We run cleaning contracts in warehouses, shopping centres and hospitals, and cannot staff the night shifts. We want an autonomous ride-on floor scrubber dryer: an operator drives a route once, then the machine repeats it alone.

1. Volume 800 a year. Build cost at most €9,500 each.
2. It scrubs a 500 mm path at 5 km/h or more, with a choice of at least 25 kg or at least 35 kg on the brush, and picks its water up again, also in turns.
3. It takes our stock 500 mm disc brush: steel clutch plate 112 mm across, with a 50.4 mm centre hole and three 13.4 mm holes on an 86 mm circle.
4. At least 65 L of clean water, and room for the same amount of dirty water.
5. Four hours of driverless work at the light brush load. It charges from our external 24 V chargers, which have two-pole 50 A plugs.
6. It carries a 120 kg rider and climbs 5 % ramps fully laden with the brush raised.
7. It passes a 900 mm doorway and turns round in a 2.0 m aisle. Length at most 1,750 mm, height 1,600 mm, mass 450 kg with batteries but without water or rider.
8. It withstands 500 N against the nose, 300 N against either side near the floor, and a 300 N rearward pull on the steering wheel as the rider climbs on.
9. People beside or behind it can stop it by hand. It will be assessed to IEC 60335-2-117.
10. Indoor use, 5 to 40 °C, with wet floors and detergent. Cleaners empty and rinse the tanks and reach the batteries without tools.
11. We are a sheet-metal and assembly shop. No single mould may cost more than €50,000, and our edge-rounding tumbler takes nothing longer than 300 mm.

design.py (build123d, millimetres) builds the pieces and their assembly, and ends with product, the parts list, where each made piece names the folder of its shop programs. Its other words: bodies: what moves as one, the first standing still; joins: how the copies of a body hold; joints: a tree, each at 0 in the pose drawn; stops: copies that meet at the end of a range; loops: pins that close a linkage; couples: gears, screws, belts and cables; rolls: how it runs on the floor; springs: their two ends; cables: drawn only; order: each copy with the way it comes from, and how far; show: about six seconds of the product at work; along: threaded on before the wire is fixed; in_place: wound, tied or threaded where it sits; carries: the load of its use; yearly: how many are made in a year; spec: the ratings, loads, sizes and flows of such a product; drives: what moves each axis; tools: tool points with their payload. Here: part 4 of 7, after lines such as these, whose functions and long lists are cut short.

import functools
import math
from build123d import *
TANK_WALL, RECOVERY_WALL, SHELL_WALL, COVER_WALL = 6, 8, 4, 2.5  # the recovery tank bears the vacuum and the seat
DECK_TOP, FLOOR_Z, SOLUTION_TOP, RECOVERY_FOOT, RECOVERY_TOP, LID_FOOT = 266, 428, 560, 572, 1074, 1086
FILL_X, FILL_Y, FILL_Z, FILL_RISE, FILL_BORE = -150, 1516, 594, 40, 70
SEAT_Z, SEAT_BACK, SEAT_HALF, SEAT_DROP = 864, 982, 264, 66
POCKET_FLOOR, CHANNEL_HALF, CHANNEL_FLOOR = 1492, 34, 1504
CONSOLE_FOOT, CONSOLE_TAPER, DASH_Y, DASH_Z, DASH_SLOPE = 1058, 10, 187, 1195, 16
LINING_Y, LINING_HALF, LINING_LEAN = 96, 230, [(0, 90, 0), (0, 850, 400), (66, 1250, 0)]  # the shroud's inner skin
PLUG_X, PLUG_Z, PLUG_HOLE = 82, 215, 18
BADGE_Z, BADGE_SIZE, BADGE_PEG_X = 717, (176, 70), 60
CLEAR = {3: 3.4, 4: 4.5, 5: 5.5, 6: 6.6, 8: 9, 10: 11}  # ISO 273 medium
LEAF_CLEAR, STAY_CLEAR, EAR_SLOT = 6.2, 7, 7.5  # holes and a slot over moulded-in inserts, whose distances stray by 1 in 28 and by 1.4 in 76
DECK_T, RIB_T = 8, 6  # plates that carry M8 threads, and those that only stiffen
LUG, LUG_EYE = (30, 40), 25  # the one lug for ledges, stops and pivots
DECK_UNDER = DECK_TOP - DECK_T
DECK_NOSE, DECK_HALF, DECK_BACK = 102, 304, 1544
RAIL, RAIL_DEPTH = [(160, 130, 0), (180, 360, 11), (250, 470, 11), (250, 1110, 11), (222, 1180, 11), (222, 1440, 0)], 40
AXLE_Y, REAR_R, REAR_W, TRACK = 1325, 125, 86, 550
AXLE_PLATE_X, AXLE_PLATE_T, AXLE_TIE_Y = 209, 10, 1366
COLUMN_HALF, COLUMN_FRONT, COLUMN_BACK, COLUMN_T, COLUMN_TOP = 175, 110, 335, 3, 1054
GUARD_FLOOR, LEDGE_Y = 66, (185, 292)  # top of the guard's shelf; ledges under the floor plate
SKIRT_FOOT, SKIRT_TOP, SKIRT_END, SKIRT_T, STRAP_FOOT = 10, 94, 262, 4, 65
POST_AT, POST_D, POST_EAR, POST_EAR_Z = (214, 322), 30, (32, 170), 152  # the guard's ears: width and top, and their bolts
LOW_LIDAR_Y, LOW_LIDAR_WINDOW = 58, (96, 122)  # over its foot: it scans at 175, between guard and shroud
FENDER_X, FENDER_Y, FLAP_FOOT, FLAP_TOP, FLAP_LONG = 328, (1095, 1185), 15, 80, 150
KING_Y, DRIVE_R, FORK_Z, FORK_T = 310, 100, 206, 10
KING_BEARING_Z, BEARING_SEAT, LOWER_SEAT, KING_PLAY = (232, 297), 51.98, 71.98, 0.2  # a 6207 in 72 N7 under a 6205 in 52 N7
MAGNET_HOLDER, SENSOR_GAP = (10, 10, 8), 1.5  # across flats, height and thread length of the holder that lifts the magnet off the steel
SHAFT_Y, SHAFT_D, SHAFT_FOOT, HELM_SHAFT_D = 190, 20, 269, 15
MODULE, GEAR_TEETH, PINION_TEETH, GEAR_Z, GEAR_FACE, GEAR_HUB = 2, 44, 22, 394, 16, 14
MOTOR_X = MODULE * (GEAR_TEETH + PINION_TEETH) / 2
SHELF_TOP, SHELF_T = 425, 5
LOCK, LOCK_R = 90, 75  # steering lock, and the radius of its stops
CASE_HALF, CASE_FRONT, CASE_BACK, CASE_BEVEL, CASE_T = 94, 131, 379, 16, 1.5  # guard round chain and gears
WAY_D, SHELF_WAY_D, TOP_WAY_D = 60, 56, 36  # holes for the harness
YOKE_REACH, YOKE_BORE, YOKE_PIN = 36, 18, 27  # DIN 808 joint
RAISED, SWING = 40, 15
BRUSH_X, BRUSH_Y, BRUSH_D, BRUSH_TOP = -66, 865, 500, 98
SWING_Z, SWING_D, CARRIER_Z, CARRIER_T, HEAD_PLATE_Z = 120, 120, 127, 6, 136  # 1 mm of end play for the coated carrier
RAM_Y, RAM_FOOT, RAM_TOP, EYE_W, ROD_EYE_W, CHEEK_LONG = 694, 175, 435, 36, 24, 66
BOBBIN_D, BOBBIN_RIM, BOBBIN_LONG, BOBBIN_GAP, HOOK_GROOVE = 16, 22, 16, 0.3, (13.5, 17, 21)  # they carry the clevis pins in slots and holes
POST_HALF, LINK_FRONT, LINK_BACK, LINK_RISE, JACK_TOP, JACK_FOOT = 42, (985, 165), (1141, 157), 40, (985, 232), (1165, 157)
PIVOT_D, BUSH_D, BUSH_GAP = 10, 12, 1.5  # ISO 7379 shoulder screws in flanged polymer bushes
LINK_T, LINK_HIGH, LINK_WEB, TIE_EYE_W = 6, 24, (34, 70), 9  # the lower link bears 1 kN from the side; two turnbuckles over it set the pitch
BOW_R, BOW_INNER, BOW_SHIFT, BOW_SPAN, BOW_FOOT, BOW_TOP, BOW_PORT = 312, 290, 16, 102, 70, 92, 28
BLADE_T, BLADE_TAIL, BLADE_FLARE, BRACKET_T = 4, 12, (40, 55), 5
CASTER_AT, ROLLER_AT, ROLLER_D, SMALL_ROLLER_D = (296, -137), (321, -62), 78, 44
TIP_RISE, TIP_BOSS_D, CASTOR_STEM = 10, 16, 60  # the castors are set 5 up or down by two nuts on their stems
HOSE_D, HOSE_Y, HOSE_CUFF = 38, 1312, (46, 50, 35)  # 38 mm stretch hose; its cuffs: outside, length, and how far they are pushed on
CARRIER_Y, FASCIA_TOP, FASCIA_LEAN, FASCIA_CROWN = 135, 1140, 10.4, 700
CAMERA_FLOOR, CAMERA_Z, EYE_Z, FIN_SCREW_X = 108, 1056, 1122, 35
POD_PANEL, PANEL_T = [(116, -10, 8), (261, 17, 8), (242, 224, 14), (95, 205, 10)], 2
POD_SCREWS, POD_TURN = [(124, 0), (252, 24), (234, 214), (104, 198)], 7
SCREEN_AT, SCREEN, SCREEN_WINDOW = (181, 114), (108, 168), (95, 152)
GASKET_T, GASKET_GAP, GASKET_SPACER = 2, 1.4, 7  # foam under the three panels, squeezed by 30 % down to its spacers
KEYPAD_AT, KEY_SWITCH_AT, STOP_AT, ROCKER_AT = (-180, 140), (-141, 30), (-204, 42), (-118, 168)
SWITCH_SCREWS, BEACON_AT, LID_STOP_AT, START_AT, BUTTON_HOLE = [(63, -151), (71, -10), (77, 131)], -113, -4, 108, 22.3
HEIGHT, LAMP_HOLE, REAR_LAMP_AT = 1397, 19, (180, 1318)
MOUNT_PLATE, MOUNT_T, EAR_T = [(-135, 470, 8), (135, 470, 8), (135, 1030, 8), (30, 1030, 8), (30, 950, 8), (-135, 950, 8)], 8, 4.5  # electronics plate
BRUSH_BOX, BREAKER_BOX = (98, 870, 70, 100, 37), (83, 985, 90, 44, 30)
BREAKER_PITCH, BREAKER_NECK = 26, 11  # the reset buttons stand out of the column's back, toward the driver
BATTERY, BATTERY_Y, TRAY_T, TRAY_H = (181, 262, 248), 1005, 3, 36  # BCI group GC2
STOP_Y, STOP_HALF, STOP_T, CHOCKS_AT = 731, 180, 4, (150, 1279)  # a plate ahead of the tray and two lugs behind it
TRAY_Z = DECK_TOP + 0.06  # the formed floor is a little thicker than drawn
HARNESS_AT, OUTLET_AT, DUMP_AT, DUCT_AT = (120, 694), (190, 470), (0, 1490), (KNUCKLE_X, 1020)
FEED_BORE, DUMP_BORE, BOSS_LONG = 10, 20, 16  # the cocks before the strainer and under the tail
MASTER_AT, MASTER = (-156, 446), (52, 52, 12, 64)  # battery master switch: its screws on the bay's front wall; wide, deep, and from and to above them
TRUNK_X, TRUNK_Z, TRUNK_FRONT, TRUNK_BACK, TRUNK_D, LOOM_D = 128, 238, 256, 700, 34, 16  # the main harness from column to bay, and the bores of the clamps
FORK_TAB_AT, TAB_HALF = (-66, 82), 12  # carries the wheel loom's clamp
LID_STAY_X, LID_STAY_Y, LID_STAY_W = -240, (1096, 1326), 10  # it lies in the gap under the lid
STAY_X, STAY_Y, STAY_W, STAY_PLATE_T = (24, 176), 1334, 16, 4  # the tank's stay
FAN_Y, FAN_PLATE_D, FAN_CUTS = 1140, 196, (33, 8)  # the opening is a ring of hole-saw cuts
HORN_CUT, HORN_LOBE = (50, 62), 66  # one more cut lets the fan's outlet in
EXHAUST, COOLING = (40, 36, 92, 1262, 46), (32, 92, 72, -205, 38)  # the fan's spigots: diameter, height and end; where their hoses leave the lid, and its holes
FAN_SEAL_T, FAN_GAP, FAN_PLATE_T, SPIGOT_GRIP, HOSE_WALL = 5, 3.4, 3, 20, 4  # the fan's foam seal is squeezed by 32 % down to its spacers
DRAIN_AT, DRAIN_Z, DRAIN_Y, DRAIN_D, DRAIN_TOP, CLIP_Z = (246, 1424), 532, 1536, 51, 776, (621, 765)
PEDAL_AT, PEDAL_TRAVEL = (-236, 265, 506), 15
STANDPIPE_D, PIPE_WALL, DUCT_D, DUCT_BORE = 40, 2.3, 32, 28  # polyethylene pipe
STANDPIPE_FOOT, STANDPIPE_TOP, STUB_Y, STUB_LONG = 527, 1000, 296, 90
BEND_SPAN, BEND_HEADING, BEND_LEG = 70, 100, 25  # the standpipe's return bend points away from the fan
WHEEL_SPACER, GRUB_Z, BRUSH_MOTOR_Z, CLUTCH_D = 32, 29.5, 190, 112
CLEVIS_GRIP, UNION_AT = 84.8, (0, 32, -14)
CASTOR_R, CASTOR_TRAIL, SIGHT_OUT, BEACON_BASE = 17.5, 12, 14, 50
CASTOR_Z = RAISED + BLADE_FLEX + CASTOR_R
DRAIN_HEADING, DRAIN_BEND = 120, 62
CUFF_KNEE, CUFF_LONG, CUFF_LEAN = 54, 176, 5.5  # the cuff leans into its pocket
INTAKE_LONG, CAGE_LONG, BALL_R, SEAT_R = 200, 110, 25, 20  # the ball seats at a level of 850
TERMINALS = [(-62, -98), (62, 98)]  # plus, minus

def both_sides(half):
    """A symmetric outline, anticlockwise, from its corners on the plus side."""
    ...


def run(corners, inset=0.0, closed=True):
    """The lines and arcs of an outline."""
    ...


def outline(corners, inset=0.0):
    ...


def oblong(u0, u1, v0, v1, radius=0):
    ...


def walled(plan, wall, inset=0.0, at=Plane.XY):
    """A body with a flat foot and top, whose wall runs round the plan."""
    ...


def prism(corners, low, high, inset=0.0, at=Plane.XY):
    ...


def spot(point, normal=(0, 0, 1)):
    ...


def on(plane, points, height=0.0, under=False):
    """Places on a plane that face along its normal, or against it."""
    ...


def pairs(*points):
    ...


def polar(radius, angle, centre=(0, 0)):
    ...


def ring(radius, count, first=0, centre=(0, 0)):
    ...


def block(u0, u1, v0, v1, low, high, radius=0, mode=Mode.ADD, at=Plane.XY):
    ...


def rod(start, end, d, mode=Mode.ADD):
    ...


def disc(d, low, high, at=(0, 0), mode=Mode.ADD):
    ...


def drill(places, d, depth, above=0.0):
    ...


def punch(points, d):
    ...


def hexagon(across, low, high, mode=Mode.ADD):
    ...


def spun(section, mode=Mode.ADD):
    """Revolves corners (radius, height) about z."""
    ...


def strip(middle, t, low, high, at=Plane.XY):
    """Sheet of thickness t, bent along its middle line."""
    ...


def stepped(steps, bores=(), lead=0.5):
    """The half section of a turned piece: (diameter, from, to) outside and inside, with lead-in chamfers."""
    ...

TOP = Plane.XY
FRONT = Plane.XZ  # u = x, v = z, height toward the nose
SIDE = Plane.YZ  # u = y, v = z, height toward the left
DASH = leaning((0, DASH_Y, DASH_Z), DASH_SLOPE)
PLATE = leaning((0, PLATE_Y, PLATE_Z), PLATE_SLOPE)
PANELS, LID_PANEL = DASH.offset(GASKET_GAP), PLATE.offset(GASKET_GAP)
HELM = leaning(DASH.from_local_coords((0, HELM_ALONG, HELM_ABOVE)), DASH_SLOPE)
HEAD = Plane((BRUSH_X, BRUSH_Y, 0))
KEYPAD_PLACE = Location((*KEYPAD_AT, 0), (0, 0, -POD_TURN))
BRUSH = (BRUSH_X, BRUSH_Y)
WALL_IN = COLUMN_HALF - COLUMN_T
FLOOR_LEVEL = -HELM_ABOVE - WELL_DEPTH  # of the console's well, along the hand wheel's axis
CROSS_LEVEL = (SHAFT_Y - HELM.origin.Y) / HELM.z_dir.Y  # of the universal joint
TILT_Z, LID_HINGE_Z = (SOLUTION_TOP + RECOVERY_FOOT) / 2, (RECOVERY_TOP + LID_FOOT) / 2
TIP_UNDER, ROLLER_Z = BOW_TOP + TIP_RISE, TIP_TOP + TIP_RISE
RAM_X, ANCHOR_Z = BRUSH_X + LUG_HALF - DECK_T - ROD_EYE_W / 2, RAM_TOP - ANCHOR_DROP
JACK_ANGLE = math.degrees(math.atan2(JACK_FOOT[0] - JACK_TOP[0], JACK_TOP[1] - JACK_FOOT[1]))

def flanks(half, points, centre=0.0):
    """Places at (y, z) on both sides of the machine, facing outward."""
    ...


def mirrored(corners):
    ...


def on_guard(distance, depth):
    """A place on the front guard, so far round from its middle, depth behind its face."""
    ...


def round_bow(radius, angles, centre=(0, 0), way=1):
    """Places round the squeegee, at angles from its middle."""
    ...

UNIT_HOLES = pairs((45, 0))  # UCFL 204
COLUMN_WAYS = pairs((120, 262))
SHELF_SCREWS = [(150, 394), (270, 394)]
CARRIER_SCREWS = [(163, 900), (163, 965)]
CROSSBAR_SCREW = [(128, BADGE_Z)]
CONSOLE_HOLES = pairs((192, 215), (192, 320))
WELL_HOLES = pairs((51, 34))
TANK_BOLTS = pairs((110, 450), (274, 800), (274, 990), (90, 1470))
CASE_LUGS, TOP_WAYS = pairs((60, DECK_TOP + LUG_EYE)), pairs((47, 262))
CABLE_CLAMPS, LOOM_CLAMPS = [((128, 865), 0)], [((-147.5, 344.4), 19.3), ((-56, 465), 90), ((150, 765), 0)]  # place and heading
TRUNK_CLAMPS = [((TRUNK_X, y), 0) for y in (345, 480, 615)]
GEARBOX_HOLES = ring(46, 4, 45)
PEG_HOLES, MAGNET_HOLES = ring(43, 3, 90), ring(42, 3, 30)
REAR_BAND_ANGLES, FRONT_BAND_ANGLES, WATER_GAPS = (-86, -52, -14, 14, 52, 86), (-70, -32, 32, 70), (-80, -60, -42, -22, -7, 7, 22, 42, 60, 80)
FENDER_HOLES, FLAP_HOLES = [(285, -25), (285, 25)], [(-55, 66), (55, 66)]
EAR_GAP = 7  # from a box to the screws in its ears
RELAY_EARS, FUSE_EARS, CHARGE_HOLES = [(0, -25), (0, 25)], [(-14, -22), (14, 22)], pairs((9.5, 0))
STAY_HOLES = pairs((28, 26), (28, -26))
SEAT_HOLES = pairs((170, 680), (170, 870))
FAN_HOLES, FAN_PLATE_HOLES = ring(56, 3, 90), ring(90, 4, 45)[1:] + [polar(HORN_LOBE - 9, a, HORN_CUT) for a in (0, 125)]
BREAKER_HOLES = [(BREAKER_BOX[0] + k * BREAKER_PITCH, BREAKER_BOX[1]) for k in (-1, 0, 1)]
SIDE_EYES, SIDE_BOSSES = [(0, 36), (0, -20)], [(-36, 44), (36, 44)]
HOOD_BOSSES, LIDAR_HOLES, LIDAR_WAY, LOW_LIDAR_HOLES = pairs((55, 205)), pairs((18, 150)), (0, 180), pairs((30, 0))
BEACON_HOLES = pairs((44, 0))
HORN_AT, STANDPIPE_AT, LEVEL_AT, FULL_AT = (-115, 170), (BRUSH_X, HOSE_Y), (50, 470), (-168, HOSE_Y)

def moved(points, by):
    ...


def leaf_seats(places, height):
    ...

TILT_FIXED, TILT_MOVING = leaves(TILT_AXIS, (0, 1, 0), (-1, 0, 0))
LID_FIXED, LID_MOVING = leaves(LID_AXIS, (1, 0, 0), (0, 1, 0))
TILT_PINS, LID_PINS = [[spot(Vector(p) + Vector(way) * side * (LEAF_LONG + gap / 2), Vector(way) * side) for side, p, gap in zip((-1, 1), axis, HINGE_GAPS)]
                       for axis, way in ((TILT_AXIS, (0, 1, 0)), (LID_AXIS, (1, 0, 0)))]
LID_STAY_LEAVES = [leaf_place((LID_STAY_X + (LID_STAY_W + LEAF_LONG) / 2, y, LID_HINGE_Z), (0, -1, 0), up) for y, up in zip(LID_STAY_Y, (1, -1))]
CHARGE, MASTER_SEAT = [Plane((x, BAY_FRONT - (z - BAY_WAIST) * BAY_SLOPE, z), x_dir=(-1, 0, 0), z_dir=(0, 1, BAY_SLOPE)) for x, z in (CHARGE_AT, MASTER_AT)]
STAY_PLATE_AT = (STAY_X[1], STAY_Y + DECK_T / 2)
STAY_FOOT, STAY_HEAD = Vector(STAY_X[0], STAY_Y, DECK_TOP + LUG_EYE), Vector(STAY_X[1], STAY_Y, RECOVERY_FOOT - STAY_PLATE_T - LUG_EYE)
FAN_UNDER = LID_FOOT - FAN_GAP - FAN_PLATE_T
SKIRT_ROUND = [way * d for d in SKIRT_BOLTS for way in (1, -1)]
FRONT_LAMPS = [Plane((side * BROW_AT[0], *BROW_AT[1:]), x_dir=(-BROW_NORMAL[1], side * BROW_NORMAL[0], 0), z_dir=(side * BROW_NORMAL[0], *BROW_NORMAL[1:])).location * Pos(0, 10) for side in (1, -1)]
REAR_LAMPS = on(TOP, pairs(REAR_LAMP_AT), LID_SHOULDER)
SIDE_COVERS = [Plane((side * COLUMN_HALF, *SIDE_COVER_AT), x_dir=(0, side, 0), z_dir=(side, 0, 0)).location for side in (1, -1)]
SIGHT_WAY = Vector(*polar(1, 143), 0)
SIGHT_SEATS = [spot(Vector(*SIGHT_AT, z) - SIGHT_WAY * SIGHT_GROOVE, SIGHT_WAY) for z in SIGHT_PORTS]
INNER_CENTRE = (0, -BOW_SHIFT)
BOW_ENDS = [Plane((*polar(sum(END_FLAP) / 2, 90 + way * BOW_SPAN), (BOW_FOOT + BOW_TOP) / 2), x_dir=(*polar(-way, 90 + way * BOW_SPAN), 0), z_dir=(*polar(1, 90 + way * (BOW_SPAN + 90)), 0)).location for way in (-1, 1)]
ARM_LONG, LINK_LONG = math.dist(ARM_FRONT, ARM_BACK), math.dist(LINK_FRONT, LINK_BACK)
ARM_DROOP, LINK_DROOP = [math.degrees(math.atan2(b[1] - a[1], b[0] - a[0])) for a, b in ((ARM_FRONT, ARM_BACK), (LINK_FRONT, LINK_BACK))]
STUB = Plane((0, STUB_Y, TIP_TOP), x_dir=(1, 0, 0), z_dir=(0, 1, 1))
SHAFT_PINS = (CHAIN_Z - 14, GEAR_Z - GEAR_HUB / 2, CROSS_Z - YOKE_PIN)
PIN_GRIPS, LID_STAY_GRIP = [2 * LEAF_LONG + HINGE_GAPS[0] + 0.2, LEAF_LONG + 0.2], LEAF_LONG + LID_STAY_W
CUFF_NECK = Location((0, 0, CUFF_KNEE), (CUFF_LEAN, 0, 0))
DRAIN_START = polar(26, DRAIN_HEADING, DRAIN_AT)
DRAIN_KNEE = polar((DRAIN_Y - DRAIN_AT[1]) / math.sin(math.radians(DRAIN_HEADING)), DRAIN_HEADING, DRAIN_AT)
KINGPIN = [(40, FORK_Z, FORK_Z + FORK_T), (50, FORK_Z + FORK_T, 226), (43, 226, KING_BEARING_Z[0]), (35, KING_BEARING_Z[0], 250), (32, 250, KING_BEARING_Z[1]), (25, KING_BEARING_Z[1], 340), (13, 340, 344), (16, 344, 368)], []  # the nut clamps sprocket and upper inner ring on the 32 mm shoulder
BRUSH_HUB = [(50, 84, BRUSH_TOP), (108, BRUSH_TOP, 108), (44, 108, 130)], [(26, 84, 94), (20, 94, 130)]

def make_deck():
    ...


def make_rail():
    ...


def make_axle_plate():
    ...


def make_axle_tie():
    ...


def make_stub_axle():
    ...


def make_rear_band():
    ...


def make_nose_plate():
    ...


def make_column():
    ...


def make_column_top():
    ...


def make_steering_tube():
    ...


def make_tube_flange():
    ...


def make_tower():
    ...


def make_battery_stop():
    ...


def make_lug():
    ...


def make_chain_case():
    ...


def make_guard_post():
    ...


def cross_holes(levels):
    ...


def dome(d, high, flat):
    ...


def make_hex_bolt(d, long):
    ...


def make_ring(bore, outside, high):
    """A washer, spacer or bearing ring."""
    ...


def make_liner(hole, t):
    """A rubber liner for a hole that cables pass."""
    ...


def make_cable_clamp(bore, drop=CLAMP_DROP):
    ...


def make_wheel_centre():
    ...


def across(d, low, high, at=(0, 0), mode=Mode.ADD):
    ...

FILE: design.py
def make_steering_motor_shaft():
    with BuildPart() as shaft:
        disc(14, GEAR_Z - GEAR_HUB - SHELF_TOP, 19.9)
        cross_holes([SHAFT_PINS[1] - SHELF_TOP])
    return shaft.part


def barrel(d, long):
    """The threaded neck by which a sensor or switch is held in a panel."""
    disc(d, -long, 0)


def make_steering_encoder():
    with BuildPart() as encoder:
        disc(36, 0, SHELF_TOP - SHELF_T - KINGPIN[0][-1][2] - MAGNET_HOLDER[1] - SENSOR_GAP)
        barrel(16, 16)
    return encoder.part


def make_yoke(ears, bore):
    with BuildPart() as yoke:
        disc(32, -YOKE_REACH, 7)
        with BuildSketch(Plane((0, 0, 0), x_dir=(*polar(1, ears + 90), 0), z_dir=(*polar(1, ears), 0))):
            add(outline([(-17, -YOKE_REACH), (17, -YOKE_REACH), (17, -15), (7, -15), (7, 7, 7), (-7, 7, 7), (-7, -15), (-17, -15)]))
            punch([(0, 0)], 8.1)
        extrude(amount=17, both=True, mode=Mode.INTERSECT)
        add(Rot(0, 0, ears) * prism(oblong(-9.5, 9.5, -17, 17), -15, 8), mode=Mode.SUBTRACT)
        disc(bore, -YOKE_REACH, -YOKE_BORE, mode=Mode.SUBTRACT)
        cross_holes([-YOKE_PIN])
    return yoke.part


def make_joint_cross():
    with BuildPart() as cross:
        Box(12, 12, 10)
        rod((-15, 0, 0), (15, 0, 0), 8)
        rod((0, -15, 0), (0, 15, 0), 8)
    return cross.part


def make_pedal_sensor():
    wall = -COLUMN_HALF - PEDAL_AT[0]
    with BuildPart() as sensor:
        block(-35, 35, -14, 14, wall - 5, wall, 9, at=SIDE)
        across(38, 6, wall)
        across(12.1, 6, 30, mode=Mode.SUBTRACT)
        drill(on(SIDE, pairs((26, 0)), wall), CLEAR[6], 5)
    return sensor.part


def make_pedal():
    tread = Plane((0, 26, 58), x_dir=(1, 0, 0), z_dir=(0, 1, 1))
    with BuildPart() as pedal:
        add(walled(oblong(-20, 20, -20, 20, 19), [(0, -16, 5), (0, 5.5, 0)], at=SIDE))
        across(12, 5, 29.9)
        add(prism([(-9, 10), (9, 10), (32, 46), (16, 62)], -3, 3, at=SIDE))
        block(-22, 22, -30, 30, -8, 0, 5, at=tread)
        for x in (-16, -8, 0, 8, 16):
            block(x - 2, x + 2, -26, 26, 0, 3, 1.5, at=tread)
    return pedal.part


# ---------------------------------------------------------------- bought units: cleaning gear
def make_brush_motor():
    level = BRUSH_MOTOR_Z - HEAD_PLATE_Z - DECK_T
    with BuildPart() as motor:
        spun(stepped([(50, -4, 0), (124, 0, 84)], lead=2))
        rod((0, 0, level), (0, -76, level), 64)
        rod((0, -72, level), (0, -240, level), 108)
        disc(30.1, -4, 30, mode=Mode.SUBTRACT)
        drill(on(TOP, GEARBOX_HOLES, 0, True), 8, 19)
    return motor.part


def make_brush_shaft():
    (_, low, high) = BRUSH_HUB[1][1]
    with BuildPart() as shaft:
        spun(stepped([(20, low + 0.5, high), (30, high, HEAD_PLATE_Z + DECK_T + 29.9)]))
        disc(8, low, low + 24, mode=Mode.SUBTRACT)
        block(-2.985, 2.985, low + 4, high - 4, 6.5, 11, 2.985, Mode.SUBTRACT, SIDE)  # 6 P9
    return shaft.part


def make_brush():
    with BuildPart() as brush:
        spun([(25.2, 80), (110, 80), (104, RAISED), (BRUSH_D / 2, RAISED), (234, 78), (238, 78), (238, BRUSH_TOP, 6), (158, BRUSH_TOP), (154, 91), (132, 91), (128, BRUSH_TOP), (25.2, BRUSH_TOP)])
        disc(CLUTCH_D, BRUSH_TOP - 2, BRUSH_TOP, mode=Mode.SUBTRACT)
        drill(on(TOP, PEG_HOLES, BRUSH_TOP), 13.4, 10)
        drill(on(TOP, ring(143, 6), BRUSH_TOP), 18, BRUSH_TOP)  # the water runs through here
    return brush.part


def make_clutch_plate():
    with BuildPart() as plate:
        add(make_ring(50.4, CLUTCH_D, 2))
        drill(on(TOP, PEG_HOLES, 2), 13.4, 2)
    return plate.part


def eye(wide):
    across(24, 0.5 - wide / 2, wide / 2 - 0.5)
    across(PIVOT_D + 0.1, -wide, wide, mode=Mode.SUBTRACT)

def make_actuator_case(d, long):
    with BuildPart() as case:
        spun(stepped([(d, -long, -18), (20, -18, 0)], lead=1))
        disc(20.1, -long, -40, mode=Mode.SUBTRACT)
        eye(EYE_W)
    return case.part


def make_actuator_rod(long, wide):
    with BuildPart() as ram:
        disc(20, 0, long)
        eye(wide)
    return ram.part


def make_turnbuckle():
    """Drawn at the middle of its range, as one piece."""
    with BuildPart() as tie:
        rod((0, 0, 0), (0, LINK_LONG, 0), 8)
        for start, end in ((32, 36), (36.5, LINK_LONG - 36.5), (LINK_LONG - 36, LINK_LONG - 32)):  # barrel and lock nuts
            add(prism(ring(13 / math.sqrt(3), 6, 30), -end, -start, at=FRONT))
        for y in (0, LINK_LONG):
            across(22, -TIE_EYE_W / 2, TIE_EYE_W / 2, (y, 0))
            across(PIVOT_D + 0.06, -TIE_EYE_W, TIE_EYE_W, (y, 0), Mode.SUBTRACT)
    return tie.part


def make_castor_stem():
    with BuildPart() as stem:
        spun(stepped([(8, -12, -4), (28, -4, 0), (10, 0, CASTOR_STEM)]))
    return stem.part


def make_castor_fork():
    axle = CASTOR_Z - BOW_TOP
    with BuildPart() as fork:
        add(prism([(-15, -4.1), (15, -4.1), (CASTOR_TRAIL + 9, axle - 7, 6), (CASTOR_TRAIL - 8, axle - 7, 6)], -14, 14, at=SIDE))
        block(-11, 11, -40, 40, -60, -9, mode=Mode.SUBTRACT)
        across(6, -15, 15, (CASTOR_TRAIL, axle))
        disc(8.1, -10, 0, mode=Mode.SUBTRACT)
    return fork.part


def make_castor_wheel():
    with BuildPart() as wheel:
        spun([(3.05, -10.5), (12, -10.5), (CASTOR_R, -9, 6), (CASTOR_R, 9, 6), (12, 10.5), (3.05, 10.5)])
    return wheel.part


@functools.cache
def make_tank_outlet(bore=FEED_BORE):
    with BuildPart() as outlet:
        spun(stepped([(bore + 10, -TANK_WALL, 0), (bore + 20, 0, BOSS_LONG)], [(bore, -TANK_WALL, 4), (bore + 6, 4, BOSS_LONG)]))
    return outlet.part


def cock_long(bore):
    return 2 * bore + 24


def cock_level(bore):
    """Of its plug, under the shoulder."""
    return -bore - 8


def make_cock_body(bore):
    with BuildPart() as body:
        spun(stepped([(bore + 18, -cock_long(bore), 0), (bore + 6, 0, 10)]))
        across(bore + 14, 0, bore / 2 + 20, (0, cock_level(bore)))
        disc(bore, -cock_long(bore), 10, mode=Mode.SUBTRACT)
        disc(bore + 6, -cock_long(bore), 12 - cock_long(bore), mode=Mode.SUBTRACT)
        across(bore + 8, -bore / 2 - 3, bore / 2 + 3, (0, cock_level(bore)), Mode.SUBTRACT)
        across(8, 0, bore / 2 + 20, (0, cock_level(bore)), Mode.SUBTRACT)
    return body.part


def make_cock_plug(bore):
    """Its lever lies along its bore."""
    with BuildPart() as plug:
        across(bore + 7.9, -bore / 2 - 2.9, bore / 2 + 2.9)
        across(7.9, 0, bore / 2 + 22)
        block(-7, 7, -bore - 34, 7, bore / 2 + 21, bore / 2 + 25, 6, at=SIDE)
        disc(bore, -bore, bore, mode=Mode.SUBTRACT)
    return plug.part


def make_strainer():
    with BuildPart() as strainer:
        spun(stepped([(40, -90, -28), (44, -28, 0), (16, 0, 10)], lead=1))
        rod((0, 0, -14), (0, 23, -14), 24)
        rod((0, 0, -14), UNION_AT, 16)
        disc(34, -86, -4, mode=Mode.SUBTRACT)
        disc(10, -4, 10, mode=Mode.SUBTRACT)
        rod((0, 0, -14), UNION_AT, 10, Mode.SUBTRACT)
    return strainer.part


def make_solution_valve():
    with BuildPart() as valve:
        block(-14, 14, 8, 44, -14, 14, 3)
        across(28, 14, 52, (26, 0))
        rod((0, 0, 0), (0, 2, 0), 14.6)  # collar for the union nut
        rod((0, 0, 0), (0, 62, 0), 11)
        rod((0, 0, 0), (0, 62, 0), 8, Mode.SUBTRACT)
    return valve.part


def make_union_nut():
    with BuildPart() as nut:
        hexagon(20, -7, 5)
        disc(16, -7, 2, mode=Mode.SUBTRACT)
        disc(11.2, 2, 5, mode=Mode.SUBTRACT)
    return nut.part


def make_return_bend():
    way = Wire([FRONT * edge for edge in (Edge.make_three_point_arc((0, 0), (BEND_SPAN / 2, BEND_SPAN / 2), (BEND_SPAN, 0)), Edge.make_line((BEND_SPAN, 0), (BEND_SPAN, -BEND_LEG)))])
    with BuildPart() as bend:
        with BuildSketch():
            Circle(STANDPIPE_D / 2)
            punch([(0, 0)], STANDPIPE_D - 2 * PIPE_WALL)
        sweep(path=way)
    return bend.part


def make_debris_basket():
    with BuildPart() as basket:  # its mesh is drawn as slots
        spun([(STANDPIPE_D / 2, 0), (STANDPIPE_D / 2, -BEND_LEG), (35, -38), (33, -138), (0, -138), (0, -140), (35, -140), (37, -37), (23, 2 - BEND_LEG), (23, 0)])
        add([Rot(0, 0, 20 * k) * prism(oblong(-40, 40, -2, 2), -132, -46) for k in range(9)], mode=Mode.SUBTRACT)
    return basket.part


def make_nozzle():
    with BuildPart() as nozzle:
        hexagon(22, 0, 18)
        barrel(16, 12)
        across(11, 0, 30, (0, 10))
        disc(8, -12, 13, mode=Mode.SUBTRACT)
        across(7, 0, 30, (0, 10), Mode.SUBTRACT)
    return nozzle.part


def make_level_probe(reach):
    """Its tip lies so far from the outside of the tank's floor."""
    with BuildPart() as probe:
        hexagon(22, 0, 8)
        spun([(0, -16 - reach), (4.5, -11.5 - reach), (4.5, -11.5), (8, -11.5), (8, 0), (0, 0)])
    return probe.part


def make_sight_elbow():
    with BuildPart() as elbow:
        disc(11, -8, 2)
        disc(14, 1.2, SIGHT_OUT + 8)
        across(10.6, 0, 22, (0, SIGHT_OUT))
        disc(7, -8, SIGHT_OUT + 4, mode=Mode.SUBTRACT)
        across(6, 0, 22, (0, SIGHT_OUT), Mode.SUBTRACT)
    return elbow.part


def make_fill_neck():
    with BuildPart() as neck:
        spun(stepped([(FILL_BORE, -6, 0), (92, 0, 3), (84, 3, 22)], [(62, -6, 22)]))
    return neck.part


def make_fill_cap():
    with BuildPart() as cap:
        spun([(42, 5), (52, 5), (51, 24, 4), (40, 26), (38, 30, 2), (0, 31), (0, 22), (42, 22)])
        drill(on(TOP, ring(64, 10), 31), 32, 22)
    return cap.part


def drain_path():
    level = [Pos(0, 0, DRAIN_Z) * edge for edge in run([(*DRAIN_START, 0), (*DRAIN_KNEE, 140), (DRAIN_BEND, DRAIN_Y, 0)], 0, False)]
    rising = [FRONT.offset(-DRAIN_Y) * edge for edge in run([(DRAIN_BEND, DRAIN_Z, 0), (0, DRAIN_Z, DRAIN_BEND), (0, DRAIN_TOP, 0)], 0, False)]
    return Wire(level + rising)


def make_drain_hose():
    path, count = drain_path(), 120
    stations = [Plane(path @ (k / count), x_dir=(path % (k / count)).cross(Vector(1, 1, -1)), z_dir=path % (k / count)) for k in range(count + 1)]
    ribs = [Edge.make_circle(DRAIN_D / 2 - 3 * (k % 2), at) for k, at in enumerate(stations)]
    rings = ribs + [Edge.make_circle(HOSE_D / 2, at) for at in stations[::-4]]
    with BuildPart() as hose:
        add(Solid(Shell([Face.make_surface_from_curves(a, b) for a, b in zip(rings, rings[1:] + rings[:1])])).fix())
    return hose.part


def make_drain_elbow():
    drop = DRAIN_Z - RECOVERY_FOOT
    with BuildPart() as elbow:
        spun([(0, drop - 25), (25, drop - 25, 14), (25, 0), (20, 0), (20, 5), (0, 5)])
        across(HOSE_D + 1.2, 0, 42, (0, drop))
        disc(33, drop - 17, 5, mode=Mode.SUBTRACT)
        across(32, 0, 42, (0, drop), Mode.SUBTRACT)
    return elbow.part


def make_drain_cuff():
    with BuildPart() as neck:
        spun(stepped([(39, -6, 95), (44, 95, 128), (51, 128, 157), (40, 157, CUFF_LONG)], [(32, -6, CUFF_LONG)], 1))
    with BuildPart() as cuff:
        spun(stepped([(HOSE_D, -20, 0), (45, 0, CUFF_KNEE)], [(33, -20, CUFF_KNEE)], 1))
        add(CUFF_NECK * neck.part)
    return cuff.part


def make_drain_cap():
    with BuildPart() as cap:
        spun([(20, 0), (23, 0), (23, 3), (25, 3), (25, 7), (24, 7), (24, 9), (25, 9), (25, 14), (23, 20, 3), (5, 21), (3, 26), (0, 26), (0, 16), (20, 16)])
        strip([(0, 22, 0), (50, 22, 14), (50, -68, 14), (-30, -68, 0)], 2.5, -4, 4, FRONT)  # tether, and its eye round the cuff
        disc(50, -69.25, -66.75)
        disc(39, -70, -66, mode=Mode.SUBTRACT)
    return cap.part


def make_hose_clip():
    centre = DRAIN_Y - CHANNEL_FLOOR
    with BuildPart() as clip:
        rod((0, -7, centre), (0, 7, centre), DRAIN_D + 5)
        block(-10, 10, -7, 7, 0, 10)
        rod((0, -7, centre), (0, 7, centre), DRAIN_D, Mode.SUBTRACT)
        block(-24, 24, -7, 7, centre, 70, mode=Mode.SUBTRACT)
        disc(10.5, 2.5, 12, mode=Mode.SUBTRACT)
        disc(CLEAR[5], 0, 3, mode=Mode.SUBTRACT)
    return clip.part


def make_fan_case():
    (horn, level, reach, *_), (inlet, height, out, *_), x = EXHAUST, COOLING, HORN_CUT[0]
    with BuildPart() as case:
        spun([(0, 0), (72.5, 0, 4), (72.5, 64, 6), (45, 68), (45, 128, 8), (0, 128)])
        rod((x, 0, level), (x, reach, level), horn)  # the working air's tangential outlet
        across(inlet, -out, 0, (0, height))  # the cooling air's inlet
        spun([(0, 0), (20, 0), (20, 9), (70.5, 9), (70.5, 60), (5.05, 62), (5.05, 110), (0, 110)], Mode.SUBTRACT)
        rod((x, 10, level), (x, reach, level), horn - 4, Mode.SUBTRACT)
        across(inlet - 4, -out, -30, (0, height), Mode.SUBTRACT)
        drill([spot((*at, 78), (*at, 0)) for at in ring(45, 8)[-1:] + ring(45, 8)[:2]], 14, 15, 1)  # it leaves here; the windings between are left out
        drill(on(TOP, FAN_HOLES, 0, True), 5, 8.5)
    return case.part


def make_fan_rotor():
    with BuildPart() as rotor:
        disc(10, 18, 109.9)
        for low in (18, 42):
            disc(132, low + 9, low + 10)
            add([Rot(0, 0, 40 * k) * prism([(20, 0), (60, 24), (60, 25.2), (20, 1.2)], low, low + 9) for k in range(9)])
    return rotor.part


def make_float_cage():
    end = INTAKE_LONG + CAGE_LONG
    with BuildPart() as cage:
        spun([(SEAT_R, 0), (65, 0), (65, 2), (SEAT_R + 2.5, 2), (SEAT_R + 2.5, INTAKE_LONG - 8), (28.5, INTAKE_LONG - 2), (28.5, end), (0, end), (0, end - 2), (26, end - 2), (26, INTAKE_LONG), (SEAT_R, INTAKE_LONG)])
        add([Rot(0, 0, 45 * k) * prism(oblong(-32, 32, -7, 7), INTAKE_LONG + 12, end - 12) for k in range(4)], mode=Mode.SUBTRACT)
        drill(on(TOP, [(u, -v) for u, v in FAN_HOLES], 2), CLEAR[5], 2)
    return cage.part


def make_float_ball():
    with BuildPart() as ball:
        Sphere(BALL_R)
    return ball.part


# ---------------------------------------------------------------- bought units: electrics
@functools.cache
def make_battery():
    wide, long, high = BATTERY
    with BuildPart() as battery:
        block(-wide / 2, wide / 2, -long / 2, long / 2, 0, high, 10)
        for at in TERMINALS:
            disc(18, high, high + 20, at)
        for y in (-76, 0, 76):
            disc(32, high, high + 14, (0, y))
    return battery.part


def make_control_box(wide, high, deep):
    with BuildPart() as box:
        block(-wide / 2, wide / 2, -high / 2, high / 2, 0, deep, 6)
        block(-12, 12, -high / 2 - 2 * EAR_GAP, high / 2 + 2 * EAR_GAP, 0, EAR_T, 5)
        drill(on(TOP, [(0, way * (high / 2 + EAR_GAP)) for way in (1, -1)], EAR_T), CLEAR[5], EAR_T)
        for x in range(20 - wide // 2, wide // 2 - 10, 20):  # sockets and studs
            block(x - 7, x + 7, -12, 12, deep, deep + 6, 2)
    return box.part


def make_breaker_block():
    with BuildPart() as breakers:
        add(make_control_box(*BREAKER_BOX[2:]))
        for at in moved(BREAKER_HOLES, (-BREAKER_BOX[0], -BREAKER_BOX[1])):
            disc(BREAKER_NECK, -MOUNT_T - COLUMN_T - 5, 0, at)
            disc(7, -MOUNT_T - COLUMN_T - 12, 0, at)
    return breakers.part


def make_breaker_boot():
    with BuildPart() as boot:
        hexagon(15, 0, 5)
        spun([(0, 5), (6.5, 5), (5.5, 16, 3), (0, 16)])
        disc(BREAKER_NECK, 0, 5, mode=Mode.SUBTRACT)
        disc(8, 5, 14, mode=Mode.SUBTRACT)
    return boot.part


def hole_and_slot():
    """The two screw holes of master switch and charging plug: one locates, the other is a slot"""
    with BuildSketch() as holes:
        with Locations(CHARGE_HOLES[0]):
            Circle(CLEAR[4] / 2)
        with Locations(CHARGE_HOLES[1]):
            SlotOverall(EAR_SLOT, CLEAR[4])
    return holes.sketch


def make_master_switch():
    wide, deep, low, high = MASTER
    with BuildPart() as switch:
        block(-wide / 2, wide / 2, low, high, 0, deep, 6)
        block(-17, 17, -8, low, 0, EAR_T, 3)
        rod((0, low + 20, deep), (0, low + 20, deep + 16), 10)  # studs
        rod((0, low, deep - 12), (0, low - 12, deep - 12), 10)
        extrude(hole_and_slot(), EAR_T, mode=Mode.SUBTRACT)
    return switch.part


def make_master_knob():
    with BuildPart() as knob:
        disc(40, 0, 6)
        block(-20, 20, -5, 5, 6, 24, 4)
    return knob.part


def make_contactor():
    with BuildPart() as contactor:
        block(-9, 9, -31, 31, 0, EAR_T, 5)
        block(-22, 22, -18, 18, 0, 56, 5)
        for x in (-12, 12):
            disc(10, 56, 72, (x, 0))
        drill(on(TOP, RELAY_EARS, EAR_T), CLEAR[5], EAR_T)
    return contactor.part


def make_fuse_holder():
    with BuildPart() as holder:
        block(-21, 21, -29, 29, 0, EAR_T, 6)
        block(-8, 8, -29, 29, 0, 28, 3)
        for y in (-18, 18):
            disc(10, 28, 44, (0, y))
        drill(on(TOP, FUSE_EARS, EAR_T), CLEAR[5], EAR_T)
    return holder.part


def make_charging_plug():
    with BuildPart() as plug:
        block(-18.5, 18.5, -24, 24, 0, 15, 2)
        block(-16, 16, 8, 24, 2, 13, mode=Mode.SUBTRACT)
        extrude(hole_and_slot(), 15, mode=Mode.SUBTRACT)
    return plug.part


def make_horn():
    with BuildPart() as horn:
        spun([(0, -13), (3, -13), (3, 0), (16, 0), (18, 20), (35, 24, 2), (35, 34, 4), (0, 38)])
    return horn.part


def make_low_lidar():
    with BuildPart() as lidar:
        block(-37, 37, -31, 31, 0, 37, 8)
        spun([(0, 37), (43, 37), (43, 72, 2), (34, 74), (34, 84), (0, 84)])  # the motor's housing, in the guard's notch
        add([Rot(0, 0, 36 * k) * prism(oblong(-44, 44, -4, 4), 84, LOW_LIDAR_WINDOW[0]) for k in range(5)])  # cooling ribs
        disc(56, 84, LOW_LIDAR_WINDOW[0])
        drill(on(TOP, LOW_LIDAR_HOLES, 0, True), 4, 9)
    return lidar.part


def make_lidar_window():
    low, high = LOW_LIDAR_WINDOW
    with BuildPart() as window:
        spun([(0, low), (26, low), (29, high, 2), (0, high)])
    return window.part


def make_high_lidar():
    with BuildPart() as lidar:
        block(-25, 25, 96, 136, 0, 56, 6)
        block(-25, 25, 120, 158, 0, 12, 6)
        rod((0, 108, 32), (0, 79.4, 53.8), 44)
        for x in (-19, 19):  # its face's screws
            rod((x, 94.5, 8), (x, 96, 8), 5)
        drill(on(TOP, LIDAR_HOLES, 0, True), 4, 9)
    return lidar.part


def make_depth_camera():
    with BuildPart() as camera:
        block(-29, 29, -30, 30, 0, 30, 6)
        block(-20, 20, -20, 22, 28, 30, 3, Mode.SUBTRACT)
        block(-15, 15, -14, 8, 25, 30, 2, Mode.SUBTRACT)
        barrel(16, 14)
    return camera.part


def make_colour_camera():
    with BuildPart() as camera:
        spun([(0, 0), (12, 0), (12, 40, 1), (9, 40), (8, 37), (0, 39)])
        barrel(16, 14)
    return camera.part


def make_screen():
    with BuildPart() as screen:
        block(-SCREEN[0] / 2, SCREEN[0] / 2, -SCREEN[1] / 2, SCREEN[1] / 2, -14, 0, 8)
        add(prism(oblong(-SCREEN_WINDOW[0] / 2, SCREEN_WINDOW[0] / 2, -SCREEN_WINDOW[1] / 2, SCREEN_WINDOW[1] / 2, 1.4), -0.4, PANEL_T, 0.4))
    return screen.part


def make_switch_body(collar, high):
    with BuildPart() as body:
        spun([(0, 0), (collar / 2, 0), (collar / 2, high, 1), (0, high)])
        barrel(22, 16)
        block(-7, 7, -8, 8, -44, -16, 2)  # contact block
    return body.part


def make_key_switch():
    with BuildPart() as switch:
        add(make_switch_body(30, 16))
        block(-1.1, 1.1, -4, 4, 2, 16, mode=Mode.SUBTRACT)
    return switch.part


def make_stop_head():
    with BuildPart() as head:
        spun([(0, 0), (15, 0), (15, 21), (18, 23), (18, 34, 3), (0, 36)])
        drill(on(TOP, ring(19.4, 12), 37), 4, 14)
    return head.part


def make_start_head():
    with BuildPart() as head:
        spun([(0, 0), (14, 0), (14, 7, 1), (11, 8), (11, 17), (13.5, 18), (13.5, 25, 2), (0, 26)])
    return head.part


def make_switch_key():
    with BuildPart() as key:
        with BuildSketch(SIDE):
            add(outline(both_sides([(4, -14, 0), (4, 6, 0), (12, 10, 6), (9, 30, 8)])))
            punch([(0, 23)], 5)
        extrude(amount=1.1, both=True)
    return key.part


def make_rocker():
    with BuildPart() as rocker:
        block(-6.4, 6.4, -14.9, 14.9, -20, 0)
        block(-8.5, 8.5, -17, 17, 0, 2, 2)
        add(prism([(-13, 2), (13, 2), (13, 4), (0, 4), (-13, 8)], -5.5, 5.5, at=SIDE))
        add(prism(both_sides([(14.9, -10, 0), (15.5, -PANEL_T - 0.05, 0)]), -4, 4, at=SIDE))
    return rocker.part


def make_lamp():
    with BuildPart() as lamp:
        spun([(0, -20), (LAMP_HOLE / 2 - 1, -20), (LAMP_HOLE / 2 + 0.3, -12), (LAMP_HOLE / 2 + 0.3, 0), (12, 0), (11, 3), (0, 3)])
    return lamp.part


def make_lamp_lens():
    with BuildPart() as lens:
        dome(16, 6, 4)
    return lens.part


def make_beacon_base():
    with BuildPart() as base:
        spun([(0, 0), (39.5, 0), (35, BEACON_BASE), (0, BEACON_BASE)])
        block(-52, 52, -22, 22, 0, 5, 10)
        for y in (-12, 12):
            add(prism(both_sides([(50, 5, 0), (39, 14, 14), (31, 40, 0)]), -y - 1.5, -y + 1.5, at=FRONT))
        drill(on(TOP, BEACON_HOLES, 5), CLEAR[4], 5)
    return base.part


def make_beacon_lens():
    top = round(HEIGHT - LID_PANEL.from_local_coords((0, BEACON_AT - 26, PANEL_T)).Z) - BEACON_BASE
    lower, upper = [[corner for z in range(low, high, 3) for corner in ((30.7, z), (31.7, z + 2))] for low, high in ((18, 41), (68, top - 5))]  # Fresnel rings
    with BuildPart() as lens:
        spun([(0, 0), (36.5, 0), (36.5, 15, 1), (31.5, 16), *lower, (32.5, 43), (32.5, 65), *upper, (31.5, top, 2), (0, top + 1)])
        for radius, low, high in ((36.5, 0, 14), (32.5, 44, 64)):  # flutes
            drill(on(TOP, ring(radius + 2.4, 18, 10), high), 6, high - low)
    return lens.part


def make_seat_switch():
    with BuildPart() as switch:
        block(-40, 40, -40, 40, 0, 2.8, 8)
    return switch.part


# ---------------------------------------------------------------- seats of the parts that come in sets
def lifted(places, height, over=False):
    return [place * Location((0, 0, height), (180 * over, 0, 0)) for place in places]


def upright(x, y=0, z=0):
    """The place of a plate that stands along the machine, with its back at x."""
    return Plane((x, y, z), x_dir=(0, 1, 0), z_dir=(1, 0, 0)).location


def axle_seats(*reach):
    return [spot((side * x, AXLE_Y, REAR_R), (side, 0, 0)) for side in (1, -1) for x in reach]


def pivot_seats(half, points, out=0.0, over=False):
    return lifted(flanks(half, points, BRUSH_X), out, over)


def hanging(clamps, level=DECK_UNDER):
    return [Location((*at, level), turn) * Rot(180, 0, 0) for at, turn in clamps]


def cross_pin(y, z, turn=0):
    return Location((0, y, z), turn) * spot((0, 0, 0), (0, -1, 0))


WHEEL_BEARINGS = axle_seats(TRACK / 2 - WHEEL_SPACER / 2 - 15, TRACK / 2 + WHEEL_SPACER / 2)
WHEEL_WASHERS = axle_seats(TRACK / 2 + WHEEL_SPACER / 2 + 15)
KING, KING_BEARINGS = Pos(0, KING_Y), [Pos(0, KING_Y, z) for z in KING_BEARING_Z]
SHAFT_UNITS = [Pos(0, SHAFT_Y, DECK_TOP), Location((0, SHAFT_Y, SHELF_TOP), -90)]
PINION_TURN = 180 / PINION_TEETH
STEER_MOTOR = Pos(MOTOR_X, SHAFT_Y, SHELF_TOP)
CROSS = HELM.location * Pos(0, 0, CROSS_LEVEL)
TUBE_TOP = HELM.location * Pos(0, 0, FLOOR_LEVEL - SHELL_WALL)
GRUBS = [unit * spot((0, -SHAFT_D / 2 - 6, GRUB_Z), (0, -1, 0)) for unit in SHAFT_UNITS]
TIPS = [HEAD.location * Location((0, 0, TIP_UNDER + BRACKET_T / 2), (0, turn, 0)) for turn in (0, 180)]
CASTORS, ROLLERS = [moved(pairs(at), BRUSH) for at in (CASTER_AT, ROLLER_AT)]
CASTOR_AXLES = [(x, y + CASTOR_TRAIL, CASTOR_Z) for x, y in CASTORS]
JACK = Location((BRUSH_X, *JACK_TOP), (JACK_ANGLE, 0, 0))
CLEVISES = [(RAM_X, RAM_Y, RAM_TOP), (BRUSH_X, *JACK_TOP), (BRUSH_X, *JACK_FOOT)]
CLEVIS_PINS = [Plane((x + CLEVIS_GRIP / 2, y, z), x_dir=(0, 0, 1), z_dir=(1, 0, 0)).location for x, y, z in CLEVISES]
BOBBINS = flanks(EYE_W / 2 + BOBBIN_GAP, [(RAM_Y, RAM_TOP)], RAM_X) + pivot_seats(POST_HALF, [JACK_TOP], -BOBBIN_GAP, True) + pivot_seats(POST_HALF, [JACK_FOOT], -BOBBIN_GAP, True)
SPRINGS_X = [RAM_X + side * (EYE_W / 2 + BOBBIN_GAP + sum(HOOK_GROOVE[1:]) / 2) for side in (1, -1)]
SPRING_FOOT = ANCHOR_Z - PIVOT_D / 2
LINK = Location((BRUSH_X, *LINK_FRONT), (LINK_DROOP, 0, 0))
TIES_X = [BRUSH_X + side * (POST_HALF + 5) for side in (1, -1)]
END_SEATS = [HEAD.location * place for place in BOW_ENDS]
REAR_BAND_SEATS = [HEAD.location * place for place in round_bow(BOW_R + BLADE_T + 1.5, REAR_BAND_ANGLES)]
FRONT_BAND_SEATS = [HEAD.location * place for place in round_bow(BOW_INNER - BLADE_T - 1.5, FRONT_BAND_ANGLES, INNER_CENTRE, -1)]
BAND_SCREWS, BAND_THUMBS = REAR_BAND_SEATS[1:-1] + FRONT_BAND_SEATS, REAR_BAND_SEATS[::len(REAR_BAND_SEATS) - 1]
FENDERS = [Location((0, y, 0), turn) for y, turn in zip(FENDER_Y, (0, 180))]
FENDER_SEATS = [side * place for side in FENDERS for place in on(TOP, FENDER_HOLES, DECK_UNDER - RIB_T, True)]
FLAP_SEATS = [side * place for side in FENDERS for place in on(SIDE, FLAP_HOLES, FENDER_X + RIB_T + SKIRT_T)]
LEDGES = [Plane((side * COLUMN_HALF, y, FLOOR_Z - LUG[0] / 2), x_dir=(0, 0, side), z_dir=(0, 1, 0)).location for side in (1, -1) for y in LEDGE_Y]
STANDING_LUGS = on(FRONT, [(x, DECK_TOP) for x, _ in CASE_LUGS], -CASE_FRONT - DECK_T) + on(FRONT, [(STAY_X[0], DECK_TOP)], -STAY_Y - DECK_T)
HANGING_LUG = FRONT.location * Location((STAY_X[1], RECOVERY_FOOT - STAY_PLATE_T, -STAY_Y - DECK_T), 180)
CHOCKS = on(FRONT, pairs((CHOCKS_AT[0], DECK_TOP)), -CHOCKS_AT[1] - DECK_T)
POSTS = [Location((*at, 0), turn) for at, turn in zip(pairs(POST_AT), (0, 180))]
FORK_CLAMP = ((FORK_TAB_AT[0], KING_Y + FORK_TAB_AT[1]), 90)
LOCK_LUG = upright(LOCK_R - DECK_T / 2, KING_Y, FORK_Z + FORK_T)
STAY = Plane(STAY_FOOT - Vector(0, STAY_W / 2), x_dir=(0, 1, 0), z_dir=STAY_HEAD - STAY_FOOT)
STAY_SEATS = on(TOP, moved(STAY_HOLES, STAY_PLATE_AT), RECOVERY_FOOT, True)
CLINCH_SEATS = lifted(flanks(WALL_IN - 0.2 - SHELF_T, SHELF_SCREWS) + flanks(WALL_IN - 3.2, CARRIER_SCREWS) + flanks(WALL_IN - 4.2, CROSSBAR_SCREW) + on(FRONT, [(0, BADGE_Z)], -LINING_Y - 4), 0, True)
UNIT_SEATS = [unit * Pos(*at) for unit in SHAFT_UNITS for at in UNIT_HOLES]
PANEL_SEATS, SWITCH_SEATS, SEAT_SEATS = on(DASH, POD_SCREWS + mirrored(POD_SCREWS)), on(PLATE, pairs(*SWITCH_SCREWS)), on(TOP, SEAT_HOLES, SEAT_Z)
BOSSES = [spot((*LEVEL_AT, DECK_TOP), (0, 0, -1)), spot((*FULL_AT, RECOVERY_FOOT), (0, 0, -1))]
DRAIN_WAY = Vector(*polar(1, DRAIN_HEADING), 0)

WELL_SEATS, SHROUD_SEATS = on(HELM, WELL_HOLES, FLOOR_LEVEL), on(FRONT, [*pairs((PLUG_X, PLUG_Z)), (0, BADGE_Z)], SHELL_WALL - LINING_Y)
SKIRT_HEADS = [on_guard(d, -SKIRT_T - 2) for d in SKIRT_ROUND]
SKIRT_NUTS = lifted([on_guard(d, 3.2) for d in SKIRT_ROUND], 0, True)
SIGHT_ELBOWS = [Plane(seat.position, x_dir=(0, 0, way), z_dir=SIGHT_WAY).location for seat, way in zip(SIGHT_SEATS, (1, -1))]
FRONT_CAMERAS = on(FRONT, [(0, CAMERA_Z)], -CAMERA_FLOOR), on(FRONT, [(0, EYE_Z)], -CARRIER_Y)
DEPTH_CAMERAS, COLOUR_CAMERAS = [front + [cover * Pos(*at) for cover in SIDE_COVERS] for front, at in zip(FRONT_CAMERAS, SIDE_EYES[::-1])]
CAMERA_NUTS = lifted(DEPTH_CAMERAS[:1], -COVER_WALL, True) + lifted(COLOUR_CAMERAS[:1] + DEPTH_CAMERAS[1:] + COLOUR_CAMERAS[1:], -COLUMN_T, True)
KEYS_AT = PANELS.location * KEYPAD_PLACE
PANEL_GASKETS = [PANELS.location * Location((0, 0, -GASKET_T / 2), (0, turn, 0)) for turn in (0, 180)]
SWITCHES = on(PANELS, [KEY_SWITCH_AT, STOP_AT], PANEL_T) + on(LID_PANEL, [(0, LID_STOP_AT), (0, START_AT)], PANEL_T)
BEACON = LID_PANEL.location * Pos(0, BEACON_AT, PANEL_T)
LAMPS = FRONT_LAMPS + REAR_LAMPS
CELLS = [Location((side * (BATTERY[0] / 2 + 1), BATTERY_Y + way * (BATTERY[1] / 2 + 1), TRAY_Z + TRAY_T), 90 + 90 * side) for side, way in ((-1, -1), (-1, 1), (1, 1), (1, -1))]
STOP_COCK, DUMP_COCK = Pos(*OUTLET_AT, DECK_TOP - BOSS_LONG), Location((*DUMP_AT, DECK_TOP - BOSS_LONG), 90)
STOP_PLUG, DUMP_PLUG = STOP_COCK * Pos(0, 0, cock_level(FEED_BORE)), DUMP_COCK * Location((0, 0, cock_level(DUMP_BORE)), (90, 0, 0))  # open, and shut
STRAINER = STOP_COCK * Pos(0, 0, -cock_long(FEED_BORE))
TANK_SEATS, CONSOLE_SEATS = on(TOP, TANK_BOLTS, DECK_TOP, True), on(TOP, CONSOLE_HOLES, COLUMN_TOP, True)
PLUG_SEATS = on(CHARGE, CHARGE_HOLES) + on(MASTER_SEAT, CHARGE_HOLES)
HINGE_PINS, FLOATING_PINS = zip(TILT_PINS, LID_PINS)
LID_STAY = Plane((LID_STAY_X, LID_STAY_Y[0], LID_HINGE_Z), x_dir=(1, 0, 0), z_dir=(0, 1, 0))
LID_STAY_PINS = [Plane((LID_STAY_X - LID_STAY_W / 2, y, LID_HINGE_Z), x_dir=(0, 0, -1), z_dir=(-1, 0, 0)).location for y in LID_STAY_Y]
CLIP_PLACES = lifted(HINGE_PINS, -PIN_GRIPS[0] - 0.72) + lifted(FLOATING_PINS, -PIN_GRIPS[1] - 0.72) + lifted(LID_STAY_PINS, -LID_STAY_GRIP - 0.92)
DUCT_LINERS = on(TOP, [DUCT_AT], RECOVERY_FOOT, True) + on(TOP, [DUCT_AT], RECOVERY_TOP) + on(TOP, [DUCT_AT], LID_FOOT, True)
FAN = Pos(0, FAN_Y, LID_FOOT)
FAN_SEATS = on(TOP, moved(FAN_PLATE_HOLES, (0, FAN_Y)), LID_FOOT, True)
CAGE = Location((0, FAN_Y, FAN_UNDER), (180, 0, 0))
BALL_Z, BALL_SEATED = FAN_UNDER - INTAKE_LONG - CAGE_LONG + 2 + BALL_R, FAN_UNDER - INTAKE_LONG - math.sqrt(BALL_R ** 2 - SEAT_R ** 2)
EXHAUST_START = FAN * Location((HORN_CUT[0], EXHAUST[2] - SPIGOT_GRIP, EXHAUST[1]), 90)
COOLING_START = FAN * Location((SPIGOT_GRIP - COOLING[2], 0, COOLING[1]), 180)
HOSE_CLAMP_SEAT = Plane((5, 0, 0), x_dir=(0, 1, 0), z_dir=(1, 0, 0)).location
BEND = Location((*STANDPIPE_AT, STANDPIPE_TOP), BEND_HEADING)
CUFFS = [HEAD.location * STUB.location * Pos(0, 0, STUB_LONG - HOSE_CUFF[2]), spot((*STANDPIPE_AT, STANDPIPE_FOOT + HOSE_CUFF[2]), (0, 0, -1))]
VALVE = STRAINER * Pos(*UNION_AT)
TILT_SEATS, LID_SEATS = leaf_seats(TILT_FIXED + TILT_MOVING, 0), leaf_seats(LID_FIXED + LID_MOVING + LID_STAY_LEAVES, 0)


if __name__ == "__main__":
    assembly = Compound(children=[
        Pos() * make_deck(),  # Deck-1
        *[place * make_rail() for place in [Location((0, 0, DECK_UNDER - RAIL_DEPTH / 2), (0, turn, 0)) for turn in (0, 180)]],  # Rail
        *[place * make_axle_plate() for place in [upright(x, AXLE_Y, REAR_R) for x in (AXLE_PLATE_X, -AXLE_PLATE_X - AXLE_PLATE_T)]],  # Axle plate
        FRONT.offset(-AXLE_TIE_Y).location * make_axle_tie(),  # Axle tie-1
        *[place * make_stub_axle() for place in axle_seats(AXLE_PLATE_X)],  # Stub axle
        Pos() * make_rear_band(),  # Rear band-1
        FRONT.offset(-DECK_NOSE).location * make_nose_plate(),  # Nose plate-1
        Pos() * make_column(),  # Column-1
        Pos() * make_column_top(),  # Column top-1
        TUBE_TOP * make_steering_tube(),  # Steering tube-1
        TUBE_TOP * Pos(0, 0, -DECK_T) * make_tube_flange(),  # Tube flange-1
        *[place * make_tower() for place in [upright(RAM_X + x, RAM_Y) for x in (EYE_W / 2, -EYE_W / 2 - DECK_T)]],  # Actuator tower
        FRONT.location * Pos(0, DECK_TOP, -STOP_Y) * make_battery_stop(),  # Battery stop-1
        *[place * make_lug() for place in LEDGES + STANDING_LUGS + [LOCK_LUG, HANGING_LUG] + CHOCKS],  # Lug
        Pos() * make_chain_case(),  # Chain case-1
        *[place * make_liner(WAY_D, DECK_T) for place in on(TOP, COLUMN_WAYS + [HARNESS_AT], DECK_TOP)],  # Deck liner
        *[place * make_liner(TOP_WAY_D, CONSOLE_FOOT - COLUMN_TOP) for place in on(TOP, TOP_WAYS, COLUMN_TOP, True)],  # Column liner
        *[place * make_cable_clamp(8.4) for place in hanging(CABLE_CLAMPS)],  # Cable clamp
        *[place * make_cable_clamp(LOOM_D) for place in hanging(LOOM_CLAMPS) + hanging([FORK_CLAMP], FORK_Z)],  # Loom clamp
        *[place * make_cable_clamp(TRUNK_D, DECK_UNDER - TRUNK_Z) for place in hanging(TRUNK_CLAMPS)],  # Harness clamp
        *[place * make_guard_post() for place in POSTS],  # Guard post
        *[place * make_hex_bolt(10, 25) for place in on(TOP, pairs(POST_AT), DECK_TOP) + on(TOP, pairs(POST_AT), GUARD_FLOOR - DECK_T, True)],  # Post bolt
        *[place * make_wheel_centre() for place in axle_seats(TRACK / 2)],  # Rear wheel centre
